We've sold a customer one automatic station for colour-coding flat strips, and I'd like you to design it. It's a one-off. The strips are 320 x 60 x 6 mm and weigh up to 1 kg. A small gantry handler takes them off a stack, and they run in line past the work. The station reads the code printed 80 mm from the left end and checks a mark about 50 mm in from each end. Then it puts on a code of colour dots, 3 to 8 mm across, from six paints, in a field 60 mm long near the middle. Dots must sit within 1 mm of their place. I need four strips a minute averaged over refilling, at least 60 strips per fill, and paint topped up no more than once a shift.

It goes in an unheated hall, 5 to 40 °C, with a 230 V socket and 6 bar air. Keep it within 3.5 m long, 1.6 m deep with the operator's panel folded in, and 2.5 m high, and under 750 kg. Strips leave at the right-hand end onto a bench whose top is at 1,000 mm. The customer's standard 22 inch monitor has a VESA 100 mount. People walk past all day, so nobody may reach anything that moves while it runs (ISO 13855), and a power or air cut mustn't drop a strip.

We have about €80,000 for material, bought units and shop hours. You know our special-machine shop: two fitters, no money for moulds or dies on a single machine, and a mill that takes about 600 mm.

The designer's answer:

**What one strip asks of the machine**

Four strips a minute is 15 s each, refilling included. The handler's load is only 1 kg, but a full stack of 70 weighs 70 kg, so stack and handler are separate lifting jobs. The 1 mm dot tolerance is the hard requirement. It has to cover the strip in its nest, the nest on the line and the timing of the paint.

**One shuttle past three stations**

A chain or turntable with a nest at every station would be faster, but each nest would need its own accurate fit. One shuttle with one nest is enough. It travels 1,330 mm from loading to discharge and stops at 158, 558 and 1,058 mm: code reading, mark inspection, paint. At 0.53 m/s, with time for speeding up and braking, the cycle comes to about 10 s. Seventy strips last 700 s of the 1,050 s allowed, which leaves 350 s for filling.

The magazine sits in the left cabinet under the handler, and the outfeed runs over the right cabinet. That keeps the length near 3.1 m. The control cabinet hangs on the back, where it stands 200 mm behind the end cabinets, plus door hardware.

**A rising stack and a short handler**

If the stack stood still, the handler would need about 414 mm more stroke. Its cylinder body would then reach past the top beams and hit a cross bearer as it traversed. So a ball screw axis raises the stack instead, and the handler always picks at nest height. The axis gives 2π × 1.2 N m / 5 mm × 0.9 = 1,350 N, against about 710 N for the full stack and its table.

The handler needs only two positions per axis, so servo axes would buy nothing. Air cylinders against end stops suit the budget:

- **Traverse:** 400 mm, bore 25, 295 N. About 6 kg arriving at 0.5 m/s carries 0.75 J, and the cylinder adds 3 J over the 10 mm absorber stroke. The absorbers take 12 J.
- **Lift:** 100 mm, bore 20. Pulling up gives 141 N for about 25 N of tool and strip.
- **Pickup:** eight cups at 6 N hold 48 N, against 10 N of weight.

An acetal collar centres the top strip within 0.5 mm. The nest's lead-in catches 2 mm of error. The handler hangs from beams that overhang by 855 mm; 200 N at the tip of one 80 x 80 beam bends it FL³/3EI = 0.4 mm, with I about 1.5 × 10⁶ mm⁴.

**Holding the shuttle still for the paint**

The strip has 0.5 mm of play all round in its nest, half the tolerance already. Worm backlash and belt stretch shouldn't use up the rest, so pins locate the shuttle at each station. An 11.97 mm pin runs in a 12 mm bronze bush and enters a 12.02 mm slot in the shuttle's keel: ±0.04 mm along the line. The slot stands upright, so height is left to the wear strips. The second pin enters a 13 mm bush and cannot bind.

The gearmotor gives 6 N m, or 235 N at the belts. The 6.5 kg shuttle and strip need about 36 N: 16 N of friction and 20 N to accelerate at 3 m/s². The drive is generous. At the 12 N m peak, the 14 mm shaft end, taken as an 11 mm core inside its keyway, sees 46 MPa. Doubled for the keyway's notch that is 92 MPa; C45 yields in shear at about 200 MPa.

The shuttle slides on polyethylene strips 1,800 mm long. From 20 to 40 °C they outgrow the aluminium rail by about 3 mm at the furthest screw. One round hole fixes each strip and seven slots allow 4 mm either way. Shoulder screws hold it down without clamping it.

**Reading, checking and painting**

At the first station a hold-down seats the strip and gauges its thickness, which shows up a doubled strip. The code camera looks down from above the beams once the handler has gone home. A small slide moves its lamp between two angles. At the second station two cameras, 224 mm apart, look at the two marks.

A needle touching off each dot would depend on a small, steady gap. Spray valves work from 20 mm, with ±4 mm of height setting. Six valves stand in two rows of three, 35 mm apart. The head sweeps 150 mm, so all three valves of a row share 150 − 70 = 80 mm. As drawn, these run from 28 mm left of the strip's middle to 52 mm right of it, so a centred 60 mm field starts 2 mm out of reach. The valves must move 12 mm to the left, which leaves 10 mm at each end for the slide to speed up and brake. A reading head on the slide counts along a magnetic scale on its beam, in steps of 0.05 mm, and the controllers fire the valves by that count.

Each paint has a pressure tank of 1 or 1.2 litres. Seven 8 mm dots per strip, 0.1 mm thick when wet, use about 0.07 litre of one colour in an eight-hour shift at four strips a minute.

**Getting the strip out without a hand**

A narrow conveyor has a ramped nose that enters a channel in the nest and shuttle. Its belt starts 7.5 mm below the strip and rises to 2.5 mm above the nest's rim, so it lifts the strip out and carries it off. A second gripper would need another gantry.

**Frame and processes for a single machine**

A welded frame would need machining afterwards on a bed we don't have. In 80 x 80 x 4 steel tube it would also weigh 9.4 kg/m against 5.7 for aluminium profile. At that ratio, 270 kg of profile would become about 445 kg and break the mass limit. Bolted profile is sawn, drilled and tapped M8 in its cores, and its slots let the fitters shift what is bolted on with slot nuts.

Milled plates stay under 600 mm; the shuttle plate is the longest at 458 mm. The 1,800 mm line rails are flat bar, drilled and tapped in a jig, where the front one is also reamed for its bushes. The wear strips, too long for our mill, must be bought machined to size. Locator pins are C45, turned, hardened and ground. Nest, collar and hold-down pad are milled acetal, which is kind to the strips. Panels are laser-cut 2 mm steel with ground edges, and panes are routed polycarbonate. Only the control cabinet and drip tray are welded. Cylinders, ball rails, the stack axis, conveyor, valves, cameras and controls are bought.

**Stopping safely**

Handler and line ends stay open for access, so four laser scanners watch the floor within 2.1 m. At 1.6 m/s and a 0.5 s stop a person covers 0.8 m; reach adds 1.2 m, and the rest is allowance. The traverse may take longer: vented, it has no brake and can coast its 400 mm at 0.5 m/s for 0.8 s. It needs a rail clamp that closes without air, which isn't in the model yet. Hatch and enclosure door are interlocked.

A stop cuts motor power, closes both spring brakes and vents the cylinders. Check valves hold up the lift and hold-down. The ejector is fed ahead of the dump valve, sucks on without current and has a non-return valve, so the strip stays on the cups.

**Lines, assembly and service**

A 32 mm conduit rolls with the handler's carriage and carries its tubes and leads. Paint hoses loop to the moving head in a sleeve.

The middle frame comes first, then the transfer line as datum, the top beams and the handler. Cabinets, stations, guards, air and controls follow, with cables last. Jack screws tension the belts. The drip tray slides out to the front, and the wear strips come off from above once the shuttle is off.

**Check against the brief**

- **Strip of 1 kg:** met for lifting; cups hold 4.9 times its weight. Braking from 0.5 m/s in 10 mm is 12.5 m/s², or 12.5 N sideways on the cups; to be tested.
- **Four a minute:** about 10 s a cycle, with 350 s per fill to load and restart; to be tested.
- **60 strips per fill:** met, 70.
- **Code and marks:** stations provided; reading and field of view to be tested.
- **Dots within 1 mm:** not met as drawn. Along the strip, nest and pins use 0.54 mm at 20 °C, and the shuttle's turning in its side play up to 0.15 mm. The remaining 0.3 mm is 1.5 ms at 0.2 m/s. With the valves fired by time, a dot 75 mm into the sweep would need the air slide's speed to repeat within 0.4%, which it can't, so the encoder on the head slide fires them by position. Its 0.05 mm step leaves 0.25 mm, or 1.25 ms, for how evenly the valves open. The slide's speed still counts while a valve opens and the paint flies: over 5 ms at 0.2 m/s, a change of 10% moves a dot by 0.1 mm. Both are to be tested. By 40 °C the nest's growth uses up even the 0.3 mm. Across the strip, the nest's 0.5 mm, the shuttle's 0.3 mm of side play and the wear strips' 0.05 mm on their screws leave only 0.15 mm for setting the valves. Sprung pushers must hold the strip against one end and one side of the nest, which gives back 0.5 mm both along and across. The pushers' force has to be worked out, so that the conveyor still lifts the strip.
- **Dots 3 to 8 mm, six paints:** within the valves' rating; to be tested with the paint. A centred field is reached only once the valves have moved. Each colour keeps to its valve's row, 32 mm from the other; the customer must say whether the code allows that.
- **Paint once a shift:** met by the estimate above.
- **Size:** met; about 3,090 long, 1,370 deep with the panel folded in, 2,210 high.
- **Mass:** about 600 kg by estimate; to be weighed.
- **Bench at 1,000 mm:** met; strips leave at 1,038 mm.
- **5 to 40 °C:** met for the wear strips; control cabinet heat to be tested; dot placing not met, since by 40 °C the acetal nest outgrows a steel strip by about 0.3 mm at each end; the 0.5 mm that the pushers give back must cover this.
- **Supply:** 600 W at 230 V is 2.6 A, under the 6 A breaker; air is 6 bar. Met; the mains lead is bought with its plug moulded on.
- **VESA 100:** met; four M4 screws, 100 x 100 mm apart.
- **Nobody in reach:** not met as drawn, since the traverse can coast for longer than 0.5 s; stopping time to be measured once the traverse has its clamp, and the scanners' fields to be checked with the bench in place, since its legs can shade them. Any floor they shade must be closed off by a fixed guard. The model below still lacks this guard, the traverse's clamp, the nest's pushers, the tool's catch fingers and the valves' 12 mm move, and all five hold up its release.
- **No dropped strip:** provided for in a short cut, to be tested; not met in a long air cut, since leaking cups would lose vacuum. Fingers on the tool must close under the lifted strip by spring and open only by air; their room beside collar and nest has to be worked out.
- **€80,000:** not costed; parts and shop hours must be priced before release. Air axes, one shuttle, bolted profile and no moulds serve it.

A weak spot I accept: filling stops the machine. Another stays open: 2.1 m of floor must stay clear of people while it runs, so strips on the part of the bench inside it are fetched at a stop. The customer must say whether passers-by can keep off it; if not, fixed guards are needed. The finished dots aren't inspected. A rejected strip leaves unpainted on the same conveyor.

design.py (build123d, millimetres) builds the pieces and their assembly, and ends with product, the parts list, where each made piece names the folder of its shop programs. Its other words: bodies: what moves as one, the first standing still; joins: how the copies of a body hold; joints: a tree, each at 0 in the pose drawn; stops: copies that meet at the end of a range; couples: gears, screws, belts and cables; cables: drawn only; order: each copy with the way it comes from, and how far; show: about six seconds of the product at work; yearly: how many are made in a year; spec: the ratings, loads, sizes and flows of such a product; drives: what moves each axis; tools: tool points with their payload. Part 1 of 6:

FILE: design.py
"""Inline colour-coding station with a pneumatic gantry handler, on a frame of 40 series aluminium profile."""
import math
from collections import namedtuple
from contextlib import contextmanager
from functools import cache, wraps

from build123d import *


# Profile system, 40 series with slot 8
CELL, SLOT, LIP, SLOT_DEEP, CORE, CORE_THREAD = 40, 8.2, 4.5, 12.2, 6.8, 24
KEY_HOLE, BUSH_HOLE = 7, 14  # for the hexagon key to reach a core screw, and for a cable's grommet
SHEET, THICK_SHEET, PANE, PANEL_GAP, PANEL_EDGE, PANE_BITE = 2, 3, 6, 2, 20, 10
EDGE_BREAK = 0.3  # on the cut edges of sheet that a hand meets

# Frame
BASE, FOOT_PLATE = 110, 15
CAB_IN, CAB_OUT, MULLION_X, LEFT_TOP, RIGHT_TOP = 960, 1520, 1200, 1060, 1010
CAB_D = 720
CAB_W = CAB_OUT - CAB_IN
UPRIGHT_X, FRONT_Y, REAR_Y = 630, 120, 600
BAY_IN, BAY_OUT, SPAN = UPRIGHT_X - CELL, UPRIGHT_X + CELL, REAR_Y - FRONT_Y - 2 * CELL
FACE_Y, BACK_Y = FRONT_Y - CELL, REAR_Y + CELL
SILL, MID_Z, BEAM_Z, BEAM_LEFT = BASE + 2 * CELL, 610, 1490, -1525
BEAM_TOP = BEAM_Z + 2 * CELL
BEARER_PITCH, FLOOR_BEARERS = (BAY_IN - 20) / 2, (BAY_IN - 20, BAY_OUT + 20, CAB_IN - 20)
REAR_MULLION_X, VALVE_BEAM_X, MONITOR_X = -220, -1155, -100
RACK_Y, RACK_Z = -200, 750
GUARD_Y, GUARD_LOW, GUARD_HIGH = -400, 940, 1440
BOX_LEFT, BOX_W, BOX_H, BOX_D, DOOR_GAP = -990, 560, 640, 520, 2  # top enclosure
BOX_RIGHT, DOOR_W, DOOR_H = BOX_LEFT + BOX_W, BOX_W - 2 * CELL - 3 * DOOR_GAP, BOX_H - 2 * CELL - 2 * DOOR_GAP
HINGE_OFF, HINGE_OPEN, HINGE_Z, LOCK_Z, LOCK_HOLES = 9, 120, (1680, 2115), 1895, 72
BOLT_W, BOLT_Y, THROW = 20, (-10, -4), 14  # the locks' bolts
OUTFEED_Z, OUTFEED_BAR, OUTFEED_FRONT, OUTFEED_LONG, OUTFEED_REAR = RIGHT_TOP + 20, 1070, (560, 1050), (CAB_IN, 1540), (540, CAB_OUT)
COVER_X, COVER_T, COVER_PEGS, COVER_HANDLE = (1050, 1490), 4, 380, (1110, 437)  # lift-off cover of the outfeed
HAND_GAP = 100  # ISO 13854
SENSOR_X, SENSOR_Z, SENSOR_REACH, SENSOR_PIVOT = 915, (1155, 1110), (180, 230), 22
MID_SCANNER_X, RESET_Z = 120, 850  # the two scanners under the rear tie rail, and where the reset station is parked

# Handler
TRAVERSE, LIFT = 400, 100  # strokes
TRAVERSE_LEFT, TRAVERSE_L, TRAVERSE_Z, HANGERS, REAR_HANGER_X = -1450, 600, 1265, (-1410, -1025), -1080
RAIL_H, BLOCK_PITCH, BLOCK_HOLES = 28, 70, 26  # profile rail, size 15
RODLESS, RODLESS_CAP = 44, 40
CARRIAGE_X, CARRIAGE_Y, CARRIAGE_T, CARRIAGE_ENDS = TRAVERSE_LEFT + 100, FRONT_Y + CELL + RAIL_H, 12, (-80, 88)
ABSORBER_Y = CARRIAGE_Y + 4.5  # the noses meet the front of the plate's edges, so that the lift cylinder passes behind the right absorber
LIFT_X, LIFT_Z, EJECTOR_Z, LEAD_BOX_Z = -1290, 1250, 1335, 1422
LIFT_SCREWS = [(x, z) for x in (-12, 12) for z in (50, 76)]  # through the carriage plate, from the front of the lift cylinder's body
CYL_W, CYL_T, CYL_RODS, CYL_DEAD, CYL_HOLES, YOKE, YOKE_HOLES = 76, 34, 52, 50, 30, 12, 28  # guided cylinders, bore 20
PICK_X, CUP_PITCH, CUP_ROWS, CUP_H, HANGER_H, HANGER_HOLES = -1180, 100, 40, 20, 71, 56
DOWEL, DOWEL_L, DOWEL_IN, DOWELS = 5, 16, 10, [(22, 9), (-22, -9)]  # between yoke, hanger and carrier
DIAMOND_SHANK, DIAMOND_D, DIAMOND_LAND, DIAMOND_WAIST = 5.02, 4.98, 1.2, 3.6  # the second pin of each pair is relieved, and takes up 0.08 either way in their distance
PART_L, PART_W, PART_T = 320, 60, 6  # the workpiece is a flat strip
NEST_FLOOR, NEST_RIM, NEST_PLAY, NEST_LEAD = 11, 5, 0.5, 1.5  # cups and hold-down meet the workpiece 2 before the end of their stroke
NEST_L, NEST_W, NEST_NOTCH, NEST_SCREWS = PART_L + 16, PART_W + 40, (25, 95), (140, 42)
SLEEVE, SLEEVE_Y, SLEEVE_Z, SLEEVE_SCREWS = 32, 262, (1235, 1464), (28, 46)  # conduit to the carriage: its moving and its fixed end

# Transfer line
LINE_Y, LINE_W, LINE_L, LINE_Z, RAIL_T, RAIL_DEEP, STRIP_H, STRIP_W = 320, 180, 1800, 905, 15, 80, 25, 20
SHAFT_X, SHAFT_Z, PULLEY, BELT_W, BELT_T, BELT_Y = 927.5, 935, 50, 16, 1, 30  # T5, 32 teeth; BELT_T is its back
SHAFT_D, SEAT_D, STUB_D, STUB_L = 17, 15, 14, 62
STATIONS, LOCATOR_PITCH, LOCATOR_Z, LOCATOR_L, LOCATOR_HOLES, LOCATE = (-500, 0, 500), 100, 952, 54, 32.5, 10
LOCATOR_OFF, PIN_D, GUIDE_BUSH, KEEL_BUSH, BUSH_L = 16, 11.97, 16, 18, 12
# The shuttle's sizes count from the middle of its nest. The first station takes the first two bushes and the others the last two,
# so the workpiece stops under hold-down and code camera, midway under both cameras, and under the spray valves' whole stroke.
KEEL_X, KEEL_L, SIDE_PLAY, HOOK_PLAY, BUSHES, CLAMP_X = 115, 350, 0.3, 0.5, (72, 172, 272), 60
SHUTTLE_X, SHUTTLE_Z, SHUTTLE_T = PICK_X + TRAVERSE, LINE_Z + RAIL_DEEP + STRIP_H, 10
WORK_Z = SHUTTLE_Z + SHUTTLE_T + NEST_FLOOR  # underside of the workpiece
OVERRUN, BUFFER_H, BUFFER_Z, END_SWITCH_X, END_SWITCH_Z = 10, 15, 950, 740, 973  # the switches see the keel 100 before each end of the travel
TRANSFER = -2 * (SHUTTLE_X + KEEL_X)
END_X = (TRANSFER + KEEL_L) / 2 + OVERRUN + BUFFER_H
END_T, END_SCREWS, END_Z, JACK_X, JACK_SCREWS = 31, (8, 23), 972, -100, 24
SPACER_D, SPACERS = 16, [(s * x, 920) for s in (-1, 1) for x in (157, 330)]
STRIP_SCREWS = [s * x for s in (-1, 1) for x in (120, 370, 680, 840)]
STRIP_FIXED, STRIP_SLIDE = STRIP_SCREWS[0], 4  # the screw that fixes a strip along its rail, and how far it may slide either way at the others
SHOULDER_D, SHOULDER_L, SHOULDER_PLAY, HEAD_PLAY = 6, 16, 0.1, 0.2  # shoulder screws to ISO 7379; the strip's play across them and under their heads
BLOCK_SCREWS, MOTOR_SCREWS = (-62.5, -40.5), [(-26, -14), (-26, 14)]
TRAY_X, TRAY_Z, TRAY_W, TRAY_L, TRAY_H, TRAY_BACK, LEVER_Z = 400, 855, 200, 280, 25, LINE_Y + 50, 827

# Magazine in the left cabinet: a lift steps a stack of strips up into a collar, level with the nest
STACK, STACK_LIFT, STACK_GAP, MAGAZINE_Z, GUIDE_PITCH = 70, 600, PART_W + 2, (BASE + 60, 960), 220
COLLAR_L, COLLAR_W, COLLAR_T, COLLAR_LEAD, COLLAR_PITCH, COLLAR_OFF = 360, 124, 14, 3, 300, 40
TABLE_T, TABLE_REACH, SLED_L, SLED_T = 12, 151, 100, 20
TABLE_Z, INNER_TOP = WORK_Z - (STACK - 1) * PART_T, MAGAZINE_Z[1] + 20  # the inner rail lies low, so that the shuttle has nothing to close on
HATCH_W, HATCH_H = CAB_D - 4 * CELL - 3 * DOOR_GAP, INNER_TOP - 2 * CELL - SILL - 2 * DOOR_GAP
GATE_PLAY, GATE_X = 1, 2 * CELL - LINE_Y  # between the hatch's gate and the stack; its place, from the hinge side of the opening
GATE_ARM = PICK_X - PART_L / 2 - GATE_PLAY + CAB_OUT - 2 * CELL

# Discharge conveyor: its ramp enters the shuttle's channel, lifts the strip over the nest's rim and draws it out
NOSE_X, KNEE_X, TAIL_X, GUIDES_FROM, CONVEYOR_W, CONVEYOR_Z, ROLLER, NOSE_BAR = 545, 690, 1525, 880, 32, 1026, 23, 8
CHANNEL_X, CHANNEL_W = -50, CONVEYOR_W + 4

# Stations
HOLD_DOWN, HOLD_Z = 50, 1230
COLUMN_X, COLUMN_H, HOOD_X, HOOD_W, HOOD_NARROW, HOOD_D = -260, 220, -222, 360, 316, 260
HOOD_TOP, HOOD_STEP, HOOD_LOW, CAMERA_PITCH, KNOB_PITCH, KNOB_Z = 1405, 1250, 1180, 224, 110, 1206
HEAD_SLIDE, HEAD_X, HEAD_Y, HEAD_Z, HEAD_TOP, HEAD_BEAM, ROD_SPARE = 150, 290, 400, 1280, 1400, (-5, 540), 100
HEAD_CYL_X, VALVE_X, VALVE_PITCH, VALVE_Z = 300, 365, 35, 1140
STAND_OFF, VALVE_SET = 20, 4  # from spray cap to workpiece, and how far it is set up or down
TOP_X, TOP_Y, TOP_POST, TOP_CYL_X = -700, LINE_Y, 500, -676
TOP_TILT, LAMP_TILT = 6, 8  # camera and lamp look at the code, 80 from the strip's left end, from either side of the post

# Equipment
TANK_D, TANKS_FRONT, TANKS_REAR = 95, (-316, -30, 255), (-260, 148, 515)
REGULATORS_FRONT, REGULATORS_REAR, AMPLIFIERS = (-421, -132, 156), (-365, 45, 415), (-100, 280)
CONTROLLERS, CONTROLLER_W, CONTROLLER_H, CONTROLLER_D = (-77, 190, 460), 150, 190, 90
MONITOR_W, MONITOR_H, MONITOR_TILT, MONITOR_POST, VESA = 505, 298, 12, 540, 100
SERVICE_X, TERMINAL_X, REAR_TERMINAL_X, SENSOR_BOX_X = -776, 786, -485, -1207
ARM_X, ARM_Y, ARM_Z, ARM_REACH, ARM_D, ARM_WALL, ARM_ANGLE, PANEL_ANGLE, SOCKET = 550, 245, 1755, 850, 75, 3, 21, 45, 40
ARM_RANGE, PANEL_RANGE = (-117, 63), (-135, 135)  # further on, the operator box would meet the guard or the control cabinet
CONTROL_X, CONTROL_W, CONTROL_TOP = -20, 1060, 2060
CONTROL_H, CONTROL_D, CONTROL_RETURN, CONTROL_HINGES = 1500, 280, 45, (248, 1248)
DIN_ROWS, DUCT_ROWS, STANDOFF = (850, 1130, 1410), (720, 990, 1270), 20

# Screws: coarse pitch, clearance hole, counterbore, key; head diameter and height
PITCH = {4: 0.7, 5: 0.8, 6: 1, 8: 1.25, 12: 1.75}
CLEAR, COUNTERBORE, KEY = {4: 4.5, 5: 5.5, 6: 6.6, 8: 9}, {4: 8, 5: 10, 6: 11, 8: 15}, {4: 2.5, 5: 3, 6: 4, 8: 5}
HEADS = {"Cap": {4: (7, 4), 5: (8.5, 5), 6: (10, 6), 8: (13, 8)}, "Button": {4: (7.6, 2.2), 5: (9.5, 2.75), 6: (10.5, 3.3), 8: (14, 4.4)},
         "Flanged": {6: (13.6, 3.3)}, "Countersunk": {5: (11.2, 3.1), 6: (13.4, 3.7)}}
STANDARD = {"Cap": "ISO4762", "Button": "ISO7380", "Countersunk": "ISO10642", "Flanged": "flanged button head screw, ISO 7380-2,"}
LENGTHS = (8, 10, 12, 16, 20, 25, 30, 35, 40, 50, 60)

X, Y, Z = Vector(1, 0, 0), Vector(0, 1, 0), Vector(0, 0, 1)
UP, DOWN, CUT = (Align.CENTER, Align.CENTER, Align.MIN), (Align.CENTER, Align.CENTER, Align.MAX), Mode.SUBTRACT


# ---------------------------------------------------------------- Features

Feature = namedtuple("Feature", "kind at out size depth more")
PIECES, FEATURES, CURRENT = {}, {}, []  # each piece's entry in the parts list, and the features that its programs cut


def at(point, up=Z, along=None):
    """A place whose z points up and whose x points along."""
    return Location(Plane(point, x_dir=along or (Y if abs(up.X) > 0.9 else X), z_dir=up))


def both(half):
    return (-half, half)


def row(count, pitch=CELL):
    return [pitch * (i - (count - 1) / 2) for i in range(count)]


def grid(xs, ys, zs):
    """All points with these coordinates; a single number stands for itself."""
    xs, ys, zs = (v if hasattr(v, "__iter__") else [v] for v in (xs, ys, zs))
    return [(x, y, z) for x in xs for y in ys for z in zs]


def note(kind, points, out, size, depth, **more):
    CURRENT.extend(Feature(kind, Vector(p), out, size, depth, more) for p in points)


def block(xs, ys, zs, radius=0, about=Axis.Z, mode=Mode.ADD):
    """A box between the given faces, its edges along one axis rounded."""
    box = Solid.make_box(xs[1] - xs[0], ys[1] - ys[0], zs[1] - zs[0], Plane((xs[0], ys[0], zs[0])))
    add(box.fillet(radius, box.edges().filter_by(about)) if radius else box, mode=mode)


def rod(points, way, d, length, mode=Mode.ADD):
    with Locations([at(p, way) for p in points]):
        Cylinder(d / 2, length, align=UP, mode=mode)


def prism(plane, outline, length, mode=Mode.ADD):
    with BuildSketch(plane) as sketch:
        Polygon(*outline, align=None)
    extrude(sketch.sketch, length, dir=plane.z_dir, mode=mode)


def turned(outline, place=Location(), mode=Mode.ADD):
    """A body of revolution about z, from its outline in radius and height."""
    add(Solid.revolve(Face(Wire.make_polygon([(r, 0, z) for r, z in outline])), 360, Axis.Z).moved(place), mode=mode)


def sector(radius, start, end, zs, mode=Mode.ADD):
    add(Solid.make_cylinder(radius, zs[1] - zs[0], Plane((0, 0, zs[0])).rotated((0, 0, start)), end - start), mode=mode)


def drilled(points, out, d, depth, kind="drill", through=True):
    """Holes that enter against out. kind: drill, counterbore, ream or bore."""
    rod(points, -out, d, depth, CUT)
    if kind == "ream" and not through:
        rod(points, -out, d - 0.2, depth + 1, CUT)
    note(kind, points, out, d, depth, through=through)


def tapped(points, out, d, depth, through=False, pitch=None):
    pitch = pitch or PITCH[d]
    rod(points, -out, d, depth, CUT)
    if not through:
        rod(points, -out, round(d - pitch, 1), depth + 2 * pitch, CUT)
    note("tap", points, out, d, depth, through=through, pitch=pitch)


def stud(point, way, d, length, pitch=None):
    rod([point], way, d, length)
    note("stud", [point], -way, d, length, pitch=pitch or PITCH[d])


def screwed(points, out, d, grip, length=None, head="Cap", sink=0, slot=None, hole=None):
    """Clearance holes with their screws. With slot, each screw takes a hammer nut in a slot that runs that way."""
    drilled(points, out, hole or CLEAR[d], sink + grip)
    if head == "Countersunk":
        wide = HEADS[head][d][0] / 2 + sink
        with Locations([at(p, -out) for p in points]):
            Cone(wide, 0, wide, align=UP, mode=CUT)
        note("countersink", points, out, 2 * wide, wide)
    elif sink:
        drilled(points, out, COUNTERBORE[d], sink, "counterbore", through=False)
    length = length or min(n for n in LENGTHS if n > grip + LIP + 4)
    note("screw", [Vector(p) - out * sink for p in points], out, d, length, head=head, grip=grip, slot=slot, sink=sink)


def ports(points, out):
    """Where cables and hoses plug in."""
    note("port", points, out, 0, 0)


def pocket(xs, ys, zs, radius, out=Z):
    """A milled pocket, window or notch that opens toward out."""
    block(xs, ys, zs, radius, Axis((0, 0, 0), out), CUT)
    note("pocket", [(xs[0], ys[0], zs[0])], out, radius, 0, far=Vector(xs[1], ys[1], zs[1]))


def slotted(points, d, travel, depth):
    """Milled slots along x that open upward; a pin of their width has this travel either way."""
    with BuildSketch(*[Plane(p) for p in points]) as sketch:
        SlotCenterToCenter(2 * travel, d)
    extrude(sketch.sketch, depth, dir=-Z, mode=CUT)
    note("slot", points, Z, d, depth, travel=travel)


def lead_in(mouth, out, size, radius, wide):
    """A chamfer of 30 degrees round a pocket of this size, or round a seat of this radius."""
    deep = wide / math.tan(math.radians(30))
    if size[0] == 2 * radius:
        turned([(0, 0), (radius + wide, 0), (radius, -deep), (0, -deep)], at(mouth, out), CUT)
    else:
        with BuildSketch(Plane(at(mouth, -out))) as sketch:
            RectangleRounded(size[0] + 2 * wide, size[1] + 2 * wide, radius + wide)
        extrude(sketch.sketch, deep, taper=30, mode=CUT)
    note("lead", [mouth], out, radius, deep, sides=size)


def folded(line, length, thickness=SHEET):
    """Sheet bent along z at the corners of its centre line, to an inner radius of one thickness."""
    with BuildSketch() as sketch:
        with BuildLine():
            FilletPolyline(*line, radius=1.5 * thickness)
        trace(line_width=thickness)
    extrude(sketch.sketch, length, dir=Z)
    note("fold", [(0, 0, 0)], Z, thickness, length, line=line)


def break_outline(sheet, across):
    """Takes the sharp edge off a flat sheet, round its outline and its slots on both faces."""
    faces = sheet.faces().sort_by(across)
    chamfer(faces[0].edges() + faces[-1].edges(), EDGE_BREAK)


def piece(facts):
    """Enters a make_ function in the parts list under its name; the shape is built once."""
    def enter(make):
        @wraps(make)
        @cache
        def once():
            CURRENT.clear()
            shape = make()
            FEATURES[once.title] = list(CURRENT)
            return shape
        once.title = make.__name__[5:].replace("_", " ").capitalize()
        PIECES[once.title] = facts if "bought" in facts else {"folder": make.__name__[5:], **facts}
        return once
    return enter


def made(material, finish):
    return piece({"material": material, "finish": finish})


def bought(name, finish, grams, material="aluminium"):
    return piece({"bought": name, "finish": finish, "grams": grams, "material": material})


BRIGHT, BLACK, GREY, BLUE = "anodised aluminium", "#26272b paint", "#c3c9cc paint", "#1668d0 plastic"
extruded, milled, milled_black = made("aluminium 6063-T6", BRIGHT), made("aluminium 6061-T6", BRIGHT), made("aluminium 6061-T6", "#26272b anodised aluminium")
painted, stainless, glazing = made("steel DC01", GREY), made("stainless steel 304", "stainless steel"), made("PC", "clear")


# ---------------------------------------------------------------- Profiles

@cache
def section(nx, ny):
    """The section of nx by ny cells: slot 8 on each outer face, a core for M8 in each cell, and hollows between the cells."""
    slot = [(SLOT / 2, 0), (SLOT / 2, -LIP), (10, -LIP), (10, -7.8), (5.6, -SLOT_DEEP)]
    lobe = [(12.2, 5.6), (7.5, 10.3), (7.5, 17), (-7.5, 17), (-7.5, 10.3), (-12.2, 5.6)]
    with BuildSketch() as sketch:
        RectangleRounded(CELL * nx, CELL * ny, 4)
        for turn, count, deep in ((0, nx, ny), (90, ny, nx), (180, nx, ny), (270, ny, nx)):
            with Locations([Rot(0, 0, turn) * Pos(c, deep * CELL / 2) for c in row(count)]):
                Polygon(*[(-x, y) for x, y in slot], *slot[::-1], align=None, mode=CUT)
            if count > 1:
                with Locations([Rot(0, 0, turn) * Pos(c, (deep - 1) * CELL / 2) for c in row(count - 1)]):
                    Polygon(*lobe, (-12.2, (1 - deep) * CELL / 2), (12.2, (1 - deep) * CELL / 2), align=None, mode=CUT)
        with GridLocations(CELL, CELL, nx, ny):
            Circle(CORE / 2, mode=CUT)
        with GridLocations(CELL * nx - 10, CELL * ny - 10, 2, 2):
            Circle(2.5, mode=CUT)
    return sketch.sketch


def profile(nx, ny, length, joined=(0, 1), threaded=(), keys_x=(), keys_y=(), passes=(), passes_y=(), bolts=(), cable=None):
    """A sawn length along z. joined: the ends that carry core screws; threaded: ends that are only tapped; keys: key holes along x and y;
    passes: holes for M8 along x and y; bolts: (points, side, way of the slot behind) for M6 through to hammer nuts; cable: where a cable passes."""
    with BuildPart() as bar:
        extrude(section(nx, ny), length)
        note("section", [(0, 0, 0)], Z, (nx, ny), length)
        for zs, d in ((keys_x, KEY_HOLE), (passes, CLEAR[8])):
            if zs:
                drilled(grid(nx * CELL / 2, row(ny), zs), X, d, nx * CELL)
        for zs, d in ((keys_y, KEY_HOLE), (passes_y, CLEAR[8])):
            if zs:
                drilled(grid(row(nx), ny * CELL / 2, zs), Y, d, ny * CELL)
        if cable:
            drilled([(0, ny * CELL / 2, cable)], Y, BUSH_HOLE, ny * CELL)
        for points, side, slot in bolts:
            screwed(points, side, 6, CELL, head="Flanged", slot=slot)
        for end in (*joined, *threaded):
            out = Z if end else -Z
            tapped(grid(row(nx), row(ny), end * length), out, 8, CORE_THREAD)
            if end in joined:
                note("screw", grid(row(nx), row(ny), end * length + out.Z * LIP), out, 8, 20, head="Button", grip=LIP, slot=None, sink=0)
    return bar.part


def cores(centre, count=2):
    return [centre + c for c in row(count)]


def cabinet_post(top, lower=()):
    high = cores(top - BASE - CELL)
    return profile(2, 2, top - BASE, (), (0,), high, [*cores(CELL), *cores(MID_Z - BASE), *lower, *high], cores(CELL))


def top_beam(standing):
    """Key holes for the cross beams along x, and for what stands under and on it along y."""
    crossing = [BEAM_LEFT + 20, VALVE_BEAM_X, TOP_X, *cores(HEAD_X), *cores(ARM_X)]
    upright = [*cores(-UPRIGHT_X), *cores(UPRIGHT_X), *standing]
    return profile(2, 2, BAY_OUT - BEAM_LEFT, (), keys_x=[x - BEAM_LEFT for x in crossing], keys_y=[x - BEAM_LEFT for x in upright])


def outfeed_rail(start, end, to_upright, bars=()):
    down = grid(0, 20, [x - start for x in (CAB_IN + 20, CAB_OUT - 20) if x < end])
    across = [(grid(20 * to_upright, 0, cores(UPRIGHT_X - start)), X * to_upright, Y)] if to_upright else []
    return profile(1, 1, end - start, (), keys_x=[x - start for x in bars], bolts=[(down, Y, X), *across])


@extruded
def make_left_post():
    return cabinet_post(LEFT_TOP, cores(INNER_TOP - BASE - CELL))


@extruded
def make_right_post():
    return cabinet_post(RIGHT_TOP)


@extruded
def make_front_rail():
    return profile(1, 2, CAB_W - 4 * CELL, keys_y=cores(MULLION_X - CAB_IN - 2 * CELL))


@extruded
def make_rear_rail():
    return profile(1, 2, CAB_W - 4 * CELL)


@extruded
def make_left_mullion():
    return profile(2, 1, LEFT_TOP - SILL - 2 * CELL)


@extruded
def make_right_mullion():
    return profile(2, 1, RIGHT_TOP - SILL - 2 * CELL)


@extruded
def make_side_rail():
    return profile(1, 2, CAB_D - 4 * CELL)


MAGAZINE_Y, GUIDES = [LINE_Y + y for y in both(STACK_GAP / 2 + 20)], [PICK_X + x for x in both(GUIDE_PITCH / 2)]


@extruded
def make_bearer_rail():
    return profile(1, 2, CAB_D - 4 * CELL, keys_x=[y - 2 * CELL for y in MAGAZINE_Y])


@extruded
def make_coupling_rail():
    return profile(1, 2, CAB_D - 4 * CELL, passes=[FRONT_Y - 20 - 2 * CELL, REAR_Y - 20 - 2 * CELL])


@extruded
def make_magazine_bearer():
    return profile(1, 1, CAB_W - 2 * CELL, passes_y=[x + CAB_OUT - CELL for x in GUIDES])


@extruded
def make_stack_guide():
    return profile(1, 1, MAGAZINE_Z[1] - MAGAZINE_Z[0] - CELL, (), (0, 1))


@extruded
def make_hatch_stile():
    return profile(1, 1, HATCH_H, (), keys_x=[20, HATCH_H - 20])


@extruded
def make_hatch_rail():
    return profile(1, 1, HATCH_W - 2 * CELL, keys_x=[HATCH_W + DOOR_GAP - CELL + GATE_X])


@extruded
def make_gate_arm():
    return profile(1, 1, GATE_ARM)


@extruded
def make_stack_gate():
    """Closes the stack's fourth side. As the hatch shuts, it pushes every strip up to the stop, well within what the collar's lead-in catches."""
    return profile(1, 1, HATCH_H, (), keys_y=[20, HATCH_H - 20])


@extruded
def make_upright():
    return profile(2, 2, BEAM_Z - BASE, (1,), (0,), keys_x=[*cores(MID_Z - BASE), RACK_Z - BASE],
                   keys_y=[z - BASE for z in (*cores(RACK_Z - 20), *cores(LINE_Z - CELL), GUARD_LOW + 20, *cores(HOLD_Z), GUARD_HIGH - 20)])


@extruded
def make_tie_rail():
    return profile(1, 2, 2 * CAB_IN, (), (0, 1), keys_x=[CAB_IN + x for x in (*row(3, BEARER_PITCH), *FLOOR_BEARERS, *(-x for x in FLOOR_BEARERS))])


@extruded
def make_floor_bearer():
    return profile(1, 2, BACK_Y - FACE_Y)


@extruded
def make_upright_bearer():
    return profile(1, 2, BACK_Y - FACE_Y, bolts=[(grid(20, row(2), (60, BACK_Y - FACE_Y - 60)), X, Y)])


@extruded
def make_mid_rail():
    return profile(1, 2, 2 * BAY_IN, keys_y=[BAY_IN + TRAY_X])


@extruded
def make_rear_mid_rail():
    return profile(1, 2, 2 * BAY_IN, keys_y=cores(BAY_IN + REAR_MULLION_X))


@extruded
def make_bay_rail():
    return profile(1, 2, CAB_IN - BAY_OUT, (0,), (1,), keys_y=[SENSOR_X - BAY_OUT])


@extruded
def make_rear_mullion():
    return profile(2, 1, BEAM_Z - MID_Z - CELL)


@extruded
def make_cross_bearer():
    return profile(1, 2, SPAN, keys_y=[TOP_Y - FRONT_Y - CELL])


@extruded
def make_cross_beam():
    return profile(2, 2, SPAN, keys_y=[y - FRONT_Y - CELL for y in (FLUID_Y, *cores(HEAD_HANGER_Y), HEAD_Y)])


@extruded
def make_front_beam():
    return top_beam([*HANGERS, *cores(MONITOR_X)])


@extruded
def make_rear_beam():
    return top_beam([REAR_HANGER_X, *cores(REAR_MULLION_X)])


@extruded
def make_rack_arm():
    return profile(1, 2, FACE_Y - RACK_Y, (1,), keys_x=[20])


@extruded
def make_rack_rail():
    return profile(1, 1, 2 * BAY_IN)


@extruded
def make_wing_rail():
    return profile(1, 1, FACE_Y - GUARD_Y - CELL)


@extruded
def make_wing_post():
    return profile(1, 1, GUARD_HIGH - GUARD_LOW, (), keys_y=[20, GUARD_HIGH - GUARD_LOW - 20])


@extruded
def make_enclosure_edge():
    return profile(1, 1, BOX_D, (), keys_x=[20, BOX_D - 20], keys_y=[20, BOX_D - 20])


@extruded
def make_enclosure_post():
    return profile(1, 1, BOX_H - 2 * CELL)


@extruded
def make_enclosure_rail():
    return profile(1, 1, BOX_W - 2 * CELL)


@extruded
def make_door_stile():
    return profile(1, 1, DOOR_H, (), keys_x=[20, DOOR_H - 20])


@extruded
def make_door_rail():
    return profile(1, 1, DOOR_W - 2 * CELL)


@extruded
def make_outfeed_front_rail():
    return outfeed_rail(*OUTFEED_FRONT, 1)


@extruded
def make_outfeed_long_rail():
    return outfeed_rail(*OUTFEED_LONG, 0)


@extruded
def make_outfeed_rear_rail():
    return outfeed_rail(*OUTFEED_REAR, -1, [OUTFEED_BAR])


@extruded
def make_outfeed_bar():
    """Carries the cover under its handle, and ends short of the conveyor."""
    return profile(1, 1, REAR_Y - 2 * CELL - LINE_Y - 45, (1,))


@extruded
def make_sensor_post():
    return profile(1, 1, SENSOR_Z[0] + 20 - MID_Z - CELL, (0,), keys_y=[z - MID_Z - CELL for z in SENSOR_Z])


@extruded
def make_sensor_arm():
    return profile(1, 1, SENSOR_REACH[0], (1,))


@extruded
def make_long_sensor_arm():
    """Brings its sensor out over the conveyor."""
    return profile(1, 1, SENSOR_REACH[1], (1,))


@extruded
def make_tray_post():
    return profile(1, 1, TRAY_Z - MID_Z - CELL, (0,))


@extruded
def make_handler_hanger():
    return profile(1, 2, BEAM_Z - TRAVERSE_Z - 20)


@extruded
def make_rear_hanger():
    return profile(1, 2, BEAM_Z - TRAVERSE_Z - 20, (1,))


@made("aluminium 6063-T6", "#8d8c84 anodised aluminium")
def make_traverse_beam():
    return profile(2, 1, TRAVERSE_L, (), (0, 1), keys_y=[x - TRAVERSE_LEFT for x in HANGERS])


@extruded
def make_ejector_arm():
    return profile(1, 2, 150, ())


@extruded
def make_camera_column():
    return profile(4, 1, COLUMN_H, (), (0, 1), bolts=[(grid(both(60), 20, cores(CELL)), Y, X)])


@extruded
def make_head_hanger():
    return profile(2, 2, BEAM_Z - HEAD_TOP, (1,), (0,))


@extruded
def make_head_beam():
    return profile(1, 1, HEAD_BEAM[1] - HEAD_BEAM[0], ())


@extruded
def make_top_post():
    return profile(1, 1, TOP_POST, (0,), (1,), keys_y=[TOP_POST - 35])


@extruded
def make_monitor_post():
    return profile(2, 1, MONITOR_POST, (0,))


@extruded
def make_arm_beam():
    middle = ARM_Y - FRONT_Y - CELL
    return profile(2, 2, SPAN, passes_y=[middle + y for y in both(SWIVEL_SCREWS[1])], cable=middle)


# ---------------------------------------------------------------- Fasteners and profile fittings

@cache
def make_screw(head, d, length):
    wide, high = HEADS[head][d]
    r, top = wide / 2, 0 if head == "Countersunk" else high
    crown = {"Cap": [(d / 2, 0), (r, 0), (r, high - 0.5), (r - 0.5, high)], "Countersunk": [(d / 2, -high), (r, 0)],
             "Button": [(d / 2, 0), (r, 0), (r, 0.15 * high), (0.8 * r, 0.6 * high), (0.45 * r, high)],
             "Flanged": [(d / 2, 0), (r, 0), (r, 1.2), (5, 1.2), (2.6, high)]}[head]
    with BuildPart() as screw:
        turned([(0, -length), (d / 2, -length), *crown, (0, top)])
        with BuildSketch(Plane.XY.offset(top)):
            RegularPolygon(KEY[d] / 2, 6, major_radius=False)
        extrude(amount=-high / 2, mode=CUT)
    return screw.part


def hammer_head(turn=0):
    """The head that passes slot 8 and turns a quarter under its lips; two corners are round, so that it turns one way."""
    with BuildPart(mode=Mode.PRIVATE) as head:
        prism(Plane.YZ.offset(-3.9), [(-9.5, 0), (-9.5, -2.5), (-7, -5), (7, -5), (9.5, -2.5), (9.5, 0)], 7.8)
        with BuildSketch() as plan:
            Rectangle(7.8, 19)
            fillet([v for v in plan.vertices() if v.X * v.Y > 0], 3.5)
        extrude(amount=-5, mode=Mode.INTERSECT)
    return head.part.rotate(Axis.Z, turn)


def hammer_nut(d):
    with BuildPart() as nut:
        add(hammer_head())
        Cylinder(3.9, 2.2, align=UP)
        tapped([(0, 0, 2.2)], Z, d, 7.2, through=True)
    return nut.part


@bought("hammer nut for profile 40, slot 8, M6, steel", "zinc steel", 4.6, "mild steel")
def make_hammer_nut():
    return hammer_nut(6)


@bought("hammer nut for profile 40, slot 8, M4, steel", "zinc steel", 5, "mild steel")
def make_rail_nut():
    return hammer_nut(4)


def panel_block(turn):
    """Twists into slot 8, and holds a panel flush with the profile's face."""
    with BuildPart() as holder:
        add(hammer_head(turn).moved(Pos(0, 0, -LIP)))
        Cylinder(3.9, LIP, align=DOWN)
        block(both(8), (-7, CELL / 2 - SHEET), (0, PANEL_EDGE + 8))
        tapped([(0, CELL / 2 - SHEET, PANEL_EDGE)], Y, 6, 25, through=True)
    return holder.part


@bought("twist-in panel clip for slot 8, M6 across the slot", "grey plastic", 14, "PA6-GF30")
def make_panel_block():
    return panel_block(0)


@bought("twist-in panel clip for slot 8, M6 along the slot", "grey plastic", 14, "PA6-GF30")
def make_sill_block():
    return panel_block(90)


def hexagon(across, height, z=0):
    with BuildSketch(Plane.XY.offset(z)) as sketch:
        RegularPolygon(across / 2, 6, major_radius=False)
    extrude(sketch.sketch, height)


def hexagon_nut(d, across, height):
    with BuildPart() as nut:
        hexagon(across, height)
        Cylinder(d / 2, height, align=UP, mode=CUT)
    return nut.part


@piece({"bought": "ISO4032 M12", "finish": "zinc steel"})
def make_lock_nut():
    return hexagon_nut(12, 18, 10.8)


@piece({"bought": "ISO4032 M6", "finish": "zinc steel"})
def make_hexagon_nut():
    return hexagon_nut(6, 10, 5.2)


@piece({"bought": "ISO4032 M5", "finish": "zinc steel"})
def make_small_nut():
    return hexagon_nut(5, 8, 4.7)


@piece({"bought": "ISO4035 M12x1", "finish": "zinc steel"})
def make_absorber_nut():
    return hexagon_nut(12, 18, 6)


@piece({"bought": "ISO4017 M6x40", "finish": "zinc steel"})
def make_jack_screw():
    with BuildPart() as screw:
        hexagon(10, 4)
        turned([(0, 0), (3, 0), (3, -39.4), (2.4, -40), (0, -40)])
    return screw.part


def set_screw(length):
    with BuildPart() as screw:
        turned([(0, 0), (3, 0), (3, 0.6 - length), (2.4, -length), (0, -length)])
        with BuildSketch():
            RegularPolygon(1.5, 6, major_radius=False)
        extrude(amount=-3.5, mode=CUT)
    return screw.part


@piece({"bought": "ISO4026 M6x8"})
def make_set_screw():
    return set_screw(8)


@piece({"bought": "ISO4026 M6x20"})
def make_cross_screw():
    return set_screw(20)


@piece({"bought": f"ISO2338 {DOWEL}x{DOWEL_L}"})
def make_dowel():
    with BuildPart() as pin:
        Cylinder(DOWEL / 2, DOWEL_L, align=UP)
        chamfer(pin.edges().filter_by(GeomType.CIRCLE), 0.5)
    return pin.part


@bought(f"diamond locating pin {DOWEL} x {DOWEL_L}, hardened and ground, shank r6 x {DOWEL_IN}, head {DIAMOND_D} with lands of {DIAMOND_LAND}", "ground steel", 2, "tool steel O1")
def make_diamond_pin():
    """Its shank is 0.003 to 0.023 tight in an H7 hole. Its lands lie on y, and x points to the round dowel of its pair."""
    shank, head = DIAMOND_SHANK / 2, DIAMOND_D / 2
    with BuildPart() as pin:
        turned([(0, 0), (shank - 0.5, 0), (shank, 0.5), (shank, DOWEL_IN), (head, DOWEL_IN), (head, DOWEL_L - 0.5), (head - 0.5, DOWEL_L), (0, DOWEL_L)])
        for s in both(1):
            flank = [(DIAMOND_LAND / 2, -shank), (DIAMOND_WAIST / 2, 0), (DIAMOND_LAND / 2, shank), (DOWEL, shank), (DOWEL, -shank)]
            prism(Plane.XY.offset(DOWEL_IN), [(s * x, y) for x, y in flank], DOWEL_L - DOWEL_IN, CUT)
    return pin.part


@bought("ratchet handle with stud M6 x 20, 45 long, zinc", BLACK, 38, "zinc")
def make_tray_lever():
    with BuildPart() as lever:
        turned([(0, 0), (5, 0), (5, 4), (7, 4), (6.2, 21), (5, 22), (0, 22)])
        with Locations(Location((0, 0, 15), (0, 72, 0))):
            Cone(4.2, 4.8, 46, align=UP)
        stud((0, 0, 0), -Z, 6, 20)
    return lever.part


def end_cap(nx, ny):
    with BuildPart() as cap:
        block(both(nx * CELL / 2), both(ny * CELL / 2), (0, 4), 4)
        rod(grid(row(nx), row(ny), 0), -Z, CORE + 0.06, 10)
    return cap.part


@bought("end cap for profile 40 x 40", "black plastic", 6, "PA6")
def make_small_cap():
    return end_cap(1, 1)


@bought("end cap for profile 40 x 80", "black plastic", 12, "PA6")
def make_double_cap():
    return end_cap(1, 2)


@bought("end cap for profile 80 x 40", "black plastic", 12, "PA6")
def make_post_cap():
    return end_cap(2, 1)


@bought("end cap for profile 80 x 80", "black plastic", 24, "PA6")
def make_large_cap():
    return end_cap(2, 2)


def foot_plate(reach):
    with BuildPart() as plate:
        block((-CELL, reach), both(CELL), (-FOOT_PLATE, 0))
        screwed(grid(row(2), row(2), -FOOT_PLATE), -Z, 8, 6.5, 20, sink=FOOT_PLATE - 6.5)
        tapped([(0, 0, -FOOT_PLATE)], -Z, 12, FOOT_PLATE, through=True)
    return plate.part


@milled_black
def make_foot_plate():
    return foot_plate(CELL)


@milled_black
def make_corner_plate():
    return foot_plate(2 * CELL)


FOOT = "swivel machine foot M12, stud 100, pad 80, 5 kN"


@bought(FOOT, "zinc steel", 110, "mild steel")
def make_foot_stud():
    with BuildPart() as foot:
        rod([(0, 0, 10)], Z, 14, 11)
        hexagon(17, 7, 21)
        stud((0, 0, 28), Z, 12, 100)
    return foot.part


@bought(FOOT, "black plastic", 23, "PA6")
def make_foot_pad():
    with BuildPart() as pad:
        turned([(0, 0), (40, 0), (40, 6), (16, 19), (7, 19), (7, 10), (0, 10)])
    return pad.part


GUSSET_SLOPE, GUSSET_PEGS = at((42, 0, 42), X + Z, X - Z), grid(0, both(12), 0)


@bought("gusset 80 x 80 for slot 8, die-cast", "#cfd6dc paint", 180)
def make_gusset():
    with BuildPart() as gusset:
        prism(Plane.XZ.offset(-18), [(0, 0), (80, 0), (80, 4), (4, 80), (0, 80)], 36)
        rod([(GUSSET_SLOPE * Pos(p)).position for p in GUSSET_PEGS], -X - Z, 5, 8, CUT)
        screwed(grid((20, 60), 0, 80), Z, 6, 6, sink=74, slot=X)
        screwed([(80, 0, 20)], X, 6, 6, sink=74, slot=Y)
        screwed([(80, 0, 60)], X, 6, 6, sink=74, slot=Z)
    return gusset.part


@bought("cover cap for gusset 80 x 80", "black plastic", 12, "PA6")
def make_gusset_cover():
    with BuildPart() as cover:
        block(both(53), both(18), (0, 2.5), 2)
        rod(GUSSET_PEGS, -Z, 5.06, 7)
    return cover.part


HINGE = "torque hinge 72 x 60 with stops at 0 and 120 degrees, 1.5 N m"
HINGE_HOLES = (21, 17)


@bought(HINGE, BLACK, 90, "zinc")
def make_hinge_post_leaf():
    with BuildPart() as leaf:
        block((1, 36), (3, HINGE_OFF), both(30))
        Cylinder(8, 60)
        Cylinder(8.3, 30.4, mode=CUT)
        Cylinder(3, 40)
        sector(6, HINGE_OPEN, HINGE_OPEN + 30, both(10))
        screwed(grid(HINGE_HOLES[0], 3, both(HINGE_HOLES[1])), -Y, 6, 6, head="Button", slot=Z)
    return leaf.part


@bought(HINGE, BLACK, 70, "zinc")
def make_hinge_door_leaf():
    with BuildPart() as leaf:
        block((-36, -1), (3, HINGE_OFF), both(30))
        Cylinder(8.3, 60, mode=CUT)
        block((-12, -1), (3, 7), both(15.15))
        Cylinder(8, 30.3)
        Cylinder(3.04, 40, mode=CUT)
        sector(6.1, 0, HINGE_OPEN + 30, both(10.1), CUT)
        screwed(grid(-HINGE_HOLES[0], 3, both(HINGE_HOLES[1])), -Y, 6, 6, head="Button", slot=Z)
    return leaf.part


LOCK = f"surface deadlock, key operated, throw {THROW}, with a detent at both ends"


@bought(LOCK, BLACK, 240, "zinc")
def make_door_lock():
    with BuildPart() as lock:
        block((-22, 18), (-22, 0), both(50), 3, Axis.Y)
        drilled([(0, -22, 8)], -Y, 18, 10)
        ys = (BOLT_Y[0] - 0.1, BOLT_Y[1] + 0.1)
        block((-22, 0), ys, both(BOLT_W / 2 + 0.1), mode=CUT)
        block((-6, 1 + THROW), ys, both(BOLT_W / 2 + 4.1), mode=CUT)
        screwed(grid(0, -22, both(LOCK_HOLES / 2)), -Y, 6, 10, sink=12, slot=Z)
    return lock.part


@bought(LOCK, "zinc steel", 37, "steel C45")
def make_lock_bolt():
    with BuildPart() as bolt:
        block((-22 - THROW, 1), BOLT_Y, both(BOLT_W / 2))
        block((-6, 1), BOLT_Y, both(BOLT_W / 2 + 4))
    return bolt.part


@bought(LOCK, "chrome", 20, "brass")
def make_lock_barrel():
    with BuildPart() as barrel:
        rod([(0, -12, 8)], -Y, 18, 12)
        block(both(1), (-24, -18), (3, 13), mode=CUT)
    return barrel.part


@bought("guard door safety switch 24 V, two channels, with a keep that senses the bolt", BLACK, 210, "zinc")
def make_door_switch():
    with BuildPart() as switch:
        block((-18, 19), (-22, 0), both(50), 3, Axis.Y)
        block((5, 19), (BOLT_Y[0] - 1.5, 0), both(BOLT_W / 2 + 2), mode=CUT)  # the bolt enters by 11
        screwed(grid(0, -22, both(LOCK_HOLES / 2)), -Y, 6, 10, sink=12, slot=Z)
        ports([(-18, -11, -25)], -X)
    return switch.part


@bought("bow handle, holes 150", "black plastic", 70, "PA6-GF30")
def make_handle():
    with BuildPart() as handle:
        block(both(7), both(62), (-30, 42), 18, Axis.X)
        block(both(8), both(52), (-40, 32), 10, Axis.X, CUT)
        block(both(9), both(90), (-40, 0), mode=CUT)
        for ys in ((-85, -54), (54, 85)):
            block(both(9), ys, (0, 6))
        screwed(grid(0, both(75), 6), Z, 6, 6, head="Button", slot=Y)
    return handle.part


# ---------------------------------------------------------------- Panels, decks and panes

def panel(width, height, columns, rows):
    """Fills an opening of this size; it stands in the xz plane, its outer face toward -y."""
    with BuildPart() as sheet:
        block(both(width / 2 - PANEL_GAP), (0, SHEET), both(height / 2 - PANEL_GAP), 2, Axis.Y)
        break_outline(sheet, Axis.Y)
        screwed(grid(columns, 0, rows), -Y, 6, SHEET, 16, "Button")
    return sheet.part


def side_held_panel(width, height, count):
    return panel(width, height, both(width / 2 - PANEL_EDGE), row(count, (height - 50) / (count - 1)))


WIDE, NARROW = CAB_OUT - MULLION_X - 3 * CELL, MULLION_X - CAB_IN - 3 * CELL
LEFT_OPEN, RIGHT_OPEN, LOW_OPEN, BAY_W = LEFT_TOP - 2 * CELL - SILL, RIGHT_TOP - 2 * CELL - SILL, MID_Z - CELL - SILL, CAB_IN - BAY_OUT
STOP_ENTRY = (42 - WIDE / 2, 0, LEFT_OPEN / 2 - 16)


@painted
def make_left_wide_panel():
    with BuildPart() as sheet:
        add(side_held_panel(WIDE, LEFT_OPEN, 4))
        drilled([STOP_ENTRY], -Y, 12, SHEET)  # for the emergency stop's cable
    return sheet.part


@painted
def make_left_narrow_panel():
    return side_held_panel(NARROW, LEFT_OPEN, 4)


@painted
def make_right_wide_panel():
    return side_held_panel(WIDE, RIGHT_OPEN, 3)


@painted
def make_right_narrow_panel():
    return side_held_panel(NARROW, RIGHT_OPEN, 3)


@painted
def make_left_rear_panel():
    return side_held_panel(CAB_W - 4 * CELL, LEFT_OPEN, 3)


@painted
def make_right_rear_panel():
    return side_held_panel(CAB_W - 4 * CELL, RIGHT_OPEN, 3)


@painted
def make_right_end_panel():
    return side_held_panel(CAB_D - 4 * CELL, RIGHT_OPEN, 3)


@painted
def make_left_inner_panel():
    return side_held_panel(CAB_D - 4 * CELL, INNER_TOP - MID_Z - 3 * CELL, 2)


LOWER_ENTRY = Vector(-CAB_IN - SHEET, 500, 400)


@painted
def make_left_lower_panel():
    """Shuts the stack lift off from the bay beside it."""
    with BuildPart() as sheet:
        add(panel(CAB_D - 4 * CELL, LOW_OPEN, both(200), both(LOW_OPEN / 2 - PANEL_EDGE)))
        drilled([(LOWER_ENTRY.Y - CAB_D / 2, 0, LOWER_ENTRY.Z - SILL - LOW_OPEN / 2)], -Y, ENTRY_D, SHEET)
    return sheet.part


@painted
def make_right_inner_panel():
    return side_held_panel(CAB_D - 4 * CELL, RIGHT_TOP - MID_Z - 3 * CELL, 2)


@painted
def make_middle_panel():
    return panel(2 * BAY_IN, LOW_OPEN, row(5, BEARER_PITCH), both(LOW_OPEN / 2 - PANEL_EDGE))


@painted
def make_bay_panel():
    return panel(BAY_W, LOW_OPEN, both(BAY_W / 2 - PANEL_EDGE), both(LOW_OPEN / 2 - PANEL_EDGE))


@painted
def make_notched_bay_panel():
    with BuildPart() as sheet:
        block(both(BAY_W / 2 - PANEL_GAP), (0, SHEET), both(LOW_OPEN / 2 - PANEL_GAP), 2, Axis.Y)
        block((BAY_W / 2 - 34, BAY_W), (0, SHEET), (-135, -25), mode=CUT)  # stepped cut-out for hoses
        block((BAY_W / 2 - 20, BAY_W), (0, SHEET), (-150, -5), mode=CUT)
        prism(Plane.XZ.offset(-SHEET), [(BAY_W / 2, 36 - LOW_OPEN / 2), (BAY_W / 2 - 36, -LOW_OPEN / 2), (BAY_W / 2, -LOW_OPEN / 2)], SHEET, CUT)  # cut corner
        break_outline(sheet, Axis.Y)
        x, z = BAY_W / 2 - PANEL_EDGE, LOW_OPEN / 2 - PANEL_EDGE
        screwed([(-x, 0, z), (x, 0, z), (-x, 0, -z)], -Y, 6, SHEET, 16, "Button")
    return sheet.part


CAB_X, DECK_ENTRY = (CAB_IN + CAB_OUT) / 2, Vector(CAB_OUT - 100, 470, RIGHT_TOP)

@stainless
def make_feed_deck():
    """Its window is open toward the line, and stays a hand's width from the tool that dips through it."""
    left, near, far = LIFT_X + CUPS[0][0] - 15, TOOL_Y - 15, TOOL_Y + CUPS[-1][1] + 10
    with BuildPart() as deck:
        block(both(CAB_W / 2), both(CAB_D / 2), (0, SHEET), 4)
        block((left - HAND_GAP + CAB_X, CAB_W), (near - HAND_GAP - CAB_D / 2, far + HAND_GAP - CAB_D / 2), (0, SHEET), 8, mode=CUT)
        break_outline(deck, Axis.Z)
        screwed(grid(20 - CAB_W / 2, both(240), SHEET), Z, 6, SHEET, head="Button", slot=Y)
        screwed(grid(170, both(CAB_D / 2 - 20), SHEET), Z, 6, SHEET, head="Button", slot=X)
    return deck.part


@stainless
def make_outfeed_deck():
    """Lies flush between the top rails, on panel clips."""
    with BuildPart() as deck:
        block(both(CAB_W / 2 - CELL - PANEL_GAP), (0, SHEET), both(CAB_D / 2 - 2 * CELL - PANEL_GAP))
        block(both(CAB_W / 2 - 2 * CELL - PANEL_GAP), (0, SHEET), both(CAB_D / 2 - CELL - PANEL_GAP))
        break_outline(deck, Axis.Y)
        drilled([(DECK_ENTRY.X - CAB_X, 0, DECK_ENTRY.Y - CAB_D / 2)], -Y, 12, SHEET)  # for the conveyor's cable
        screwed(grid(both(CAB_W / 2 - CELL - PANEL_EDGE), 0, both(250)), -Y, 6, SHEET, 16, "Button")
    return deck.part


WING_OPEN, SIDE_OPEN = (FACE_Y - GUARD_Y - CELL, GUARD_HIGH - GUARD_LOW - 2 * CELL), (BOX_D - 2 * CELL, BOX_H - 2 * CELL)
ROOF_OPEN, DOOR_OPEN = (BOX_W - 2 * CELL, BOX_D - 2 * CELL), (DOOR_W - 2 * CELL, DOOR_H - 2 * CELL)
HATCH_OPEN = (HATCH_W - 2 * CELL, HATCH_H - 2 * CELL)


def slot_pane(width, height):
    """Stands in the slots round an opening of this size."""
    with BuildPart() as pane:
        Box(width + 2 * PANE_BITE, height + 2 * PANE_BITE, PANE)
    return pane.part


def glazing_strip(width, height):
    """Runs round a pane's edge and fills the slot; it takes up the sheet's tolerance and its growth with heat."""
    with BuildPart() as strip:
        Box(width + 2 * SLOT_DEEP, height + 2 * SLOT_DEEP, SLOT)
        Box(width + 2 * PANE_BITE, height + 2 * PANE_BITE, PANE - 0.3, mode=CUT)
        Box(width, height, SLOT, mode=CUT)
    return strip.part


def strip_for(opening):
    return bought(f"U glazing strip, EPDM, for a 6 mm pane in slot 8, cut to {2 * sum(opening) + 8 * SLOT_DEEP:.0f}", "grey rubber", 100, "rubber")


@strip_for(WING_OPEN)
def make_wing_glazing():
    return glazing_strip(*WING_OPEN)


@strip_for(SIDE_OPEN)
def make_side_glazing():
    return glazing_strip(*SIDE_OPEN)


@strip_for(ROOF_OPEN)
def make_roof_glazing():
    return glazing_strip(*ROOF_OPEN)


@strip_for(DOOR_OPEN)
def make_door_glazing():
    return glazing_strip(*DOOR_OPEN)


@strip_for(HATCH_OPEN)
def make_hatch_glazing():
    return glazing_strip(*HATCH_OPEN)


@glazing
def make_wing_pane():
    return slot_pane(*WING_OPEN)


@glazing
def make_enclosure_side_pane():
    return slot_pane(*SIDE_OPEN)


@glazing
def make_enclosure_roof_pane():
    return slot_pane(*ROOF_OPEN)


@glazing
def make_door_pane():
    return slot_pane(*DOOR_OPEN)


@glazing
def make_hatch_pane():
    return slot_pane(*HATCH_OPEN)


COVER_Y = (FRONT_Y + 2 * CELL, REAR_Y - CELL)
PEGS = [(sum(COVER_X) / 2 + x, COVER_Y[1] - 20, 0) for x in both(COVER_PEGS / 2)]


@glazing
def make_outfeed_cover():
    """Lies over the conveyor on the outfeed rails, with two holes over screw heads."""
    with BuildPart() as cover:
        block(COVER_X, COVER_Y, (0, COVER_T))
        drilled([Vector(p) + Z * COVER_T for p in PEGS], Z, 11, COVER_T)
        drilled(grid(COVER_HANDLE[0], [COVER_HANDLE[1] + y for y in both(75)], COVER_T), Z, CLEAR[6], COVER_T)
    return cover.part


def screwed_pane(width, height):
    with BuildPart() as pane:
        Box(width, height, PANE, align=UP)
        screwed(grid(both(width / 2 - 20), row(3, height / 2 - 25), PANE), Z, 6, PANE, head="Flanged", slot=Y, hole=8)  # room to grow with heat
    return pane.part


@glazing
def make_guard_pane():
    return screwed_pane(2 * BAY_OUT, GUARD_HIGH - GUARD_LOW)


@glazing
def make_enclosure_rear_pane():
    return screwed_pane(BOX_W, BOX_H - 2 * CELL - 10)


@bought("clip-on edge trim for 6 mm panes, cut to 1256", "black rubber", 120, "rubber")
def make_edge_trim():
    with BuildPart() as trim:
        block(both(UPRIGHT_X - 2), both(PANE / 2 + 2), (-11, 3), 1.5, Axis.X)
        block(both(UPRIGHT_X), both(PANE / 2 - 0.02), (-12, 0), mode=CUT)
    return trim.part


# ---------------------------------------------------------------- Bought guides and cylinders

def profile_rail(length, count):
    with BuildPart() as rail:
        prism(Plane.YZ.offset(-length / 2), [(s * y, z) for s in (1, -1) for y, z in [(7.5, 0), (7.5, 6), (5.5, 8), (5.5, 10), (7.5, 12), (7.5, 15)][::s]], length)
        screwed(grid(row(count, 60), 0, 15), Z, 4, 9.7, sink=5.3, slot=X)
    return rail.part


def rail_carriage():
    with BuildPart() as carriage:
        block(both(19.7), both(17), (4.3, RAIL_H))
        block(both(30.7), both(16.5), (4.3, RAIL_H - 1))
        prism(Plane.YZ.offset(-31), [(s * y, z) for s in (1, -1) for y, z in [(7.55, 0), (7.55, 6), (5.55, 8.03), (5.55, 9.97), (7.55, 12), (7.55, 15.05)][::s]], 62, CUT)
        tapped(grid(row(2, BLOCK_HOLES), row(2, BLOCK_HOLES), RAIL_H), Z, 4, 6)
    return carriage.part


LONG_RAIL, SHORT_RAIL = (f"profile rail 15, {n} long, with two sealed ball carriages of 11.4 kN" for n in (580, 400))


@bought(LONG_RAIL, "ground steel", 840, "bearing steel")
def make_traverse_rail():
    return profile_rail(580, 10)


@bought(LONG_RAIL, "ground steel", 180, "bearing steel")
def make_traverse_carriage():
    return rail_carriage()


@bought(SHORT_RAIL, "ground steel", 580, "bearing steel")
def make_head_rail():
    return profile_rail(400, 7)


@bought(SHORT_RAIL, "ground steel", 180, "bearing steel")
def make_head_carriage():
    return rail_carriage()


BAND_CYLINDER = f"rodless band cylinder 25 x {TRAVERSE}, magnetic piston, floating coupling, 295 N at 6 bar"
BARREL_L = TRAVERSE_L - 2 * RODLESS_CAP


@bought(BAND_CYLINDER, "#8d8c84 paint", 1250)
def make_rodless_barrel():
    with BuildPart() as barrel:
        block(both(BARREL_L / 2), both(RODLESS / 2), both(RODLESS / 2), 3, Axis.X)
        rod([(-BARREL_L / 2, 0, 0)], X, 25, BARREL_L, CUT)
        block(both(BARREL_L / 2), (0, RODLESS), both(4), mode=CUT)  # the slot, which the bands close
        block(both(BARREL_L / 2), (-RODLESS / 2, 5 - RODLESS / 2), both(2), mode=CUT)  # groove for the switches
    return barrel.part


@bought(BAND_CYLINDER, BLACK, 150)
def make_rodless_cap():
    with BuildPart() as cap:
        block(both(RODLESS_CAP / 2), both(RODLESS / 2), both(RODLESS / 2), 3, Axis.X)
        screwed(grid(both(10), 0, -RODLESS / 2), -Z, 6, 30, sink=RODLESS - 30, slot=X)
        tapped([(0, -RODLESS / 2, -8)], -Y, 5, 7)
    return cap.part


@bought(BAND_CYLINDER, "aluminium", 200)
def make_rodless_slider():
    with BuildPart() as slider:
        rod([((TRAVERSE - BARREL_L) / 2, 0, 0)], X, 24.9, BARREL_L - TRAVERSE)
        block(both(40), (0, 30), both(3.9))
        block(both(50), (RODLESS / 2 + 0.5, 33), both(15))
        block(both(6), (33, 44), both(6))  # driver
    return slider.part


@bought(BAND_CYLINDER, "blackened steel", 180, "steel C45")
def make_rodless_coupling():
    """Takes the slider's driver along the stroke, and leaves it 2 of play each way across it, so the ball rail alone guides the carriage."""
    with BuildPart() as fork:
        block(both(40), (35, RAIL_H + 20), both(15))
        block(both(6.02), (35, 46), both(8), mode=CUT)
        tapped(grid(both(30), RAIL_H + 20, 0), Y, 6, 13, through=True)
    return fork.part


def cylinder_holes(stroke):
    """How far behind the front of a guided cylinder its screws stand."""
    return (20, stroke + CYL_DEAD - 20)


def guided_body(stroke):
    """It mounts on y = 0 and its rods leave toward +z."""
    length = stroke + CYL_DEAD
    with BuildPart() as body:
        block(both(CYL_W / 2), (0, CYL_T), (-length, 0), 2)
        rod([(0, CYL_T / 2, 10 - length)], Z, 20, stroke + 10, CUT)
        rod([(0, CYL_T / 2, 0)], -Z, 10.1, 32, CUT)
        rod(grid(row(2, CYL_RODS), CYL_T / 2, 0), -Z, 12.08, length, CUT)
        for x in both(30):
            block((x - 2, x + 2), (CYL_T - 5, CYL_T), (-length, 0), mode=CUT)  # grooves for the switches
        screwed(grid(row(2, CYL_HOLES), CYL_T, [-z for z in cylinder_holes(stroke)]), Y, 5, CYL_T - 7, 35, sink=7)
        tapped(grid(0, CYL_T, (-32, 8 - length)), Y, 5, 5)
    return body.part


def guided_rods(stroke, gap, out=0):
    """Yoke, guide rods and piston; gap is left before the body when they are right in."""
    back = out - stroke - CYL_DEAD
    with BuildPart() as rods:
        block(both(CYL_W / 2 - 2), (2, CYL_T - 2), (gap + out, gap + out + YOKE), 2)
        rod(grid(row(2, CYL_RODS), CYL_T / 2, back + 2), Z, 12, gap + out - back - 2)
        rod([(0, CYL_T / 2, back + 10)], Z, 10, gap + out - back - 10)
        rod([(0, CYL_T / 2, back + 10)], Z, 19.9, 10)
        tapped(grid(row(2, YOKE_HOLES), CYL_T / 2, gap + out + YOKE), Z, 5, YOKE, through=True)
        rod(grid(both(DOWELS[0][0]), [CYL_T / 2 + y for y in both(DOWELS[0][1])], gap + out + YOKE), -Z, DOWEL + 0.02, 8, CUT)
    return rods.part


LIFT_CYLINDER, HOLD_CYLINDER = (f"guided twin-rod air cylinder 20 x {n}, a piloted check valve with hand vent on its lifting side, 188 N at 6 bar" for n in (LIFT, HOLD_DOWN))
LONG_CYLINDER = f"guided twin-rod air cylinder 20 x {HEAD_SLIDE} with rods {ROD_SPARE} longer, 188 N at 6 bar"
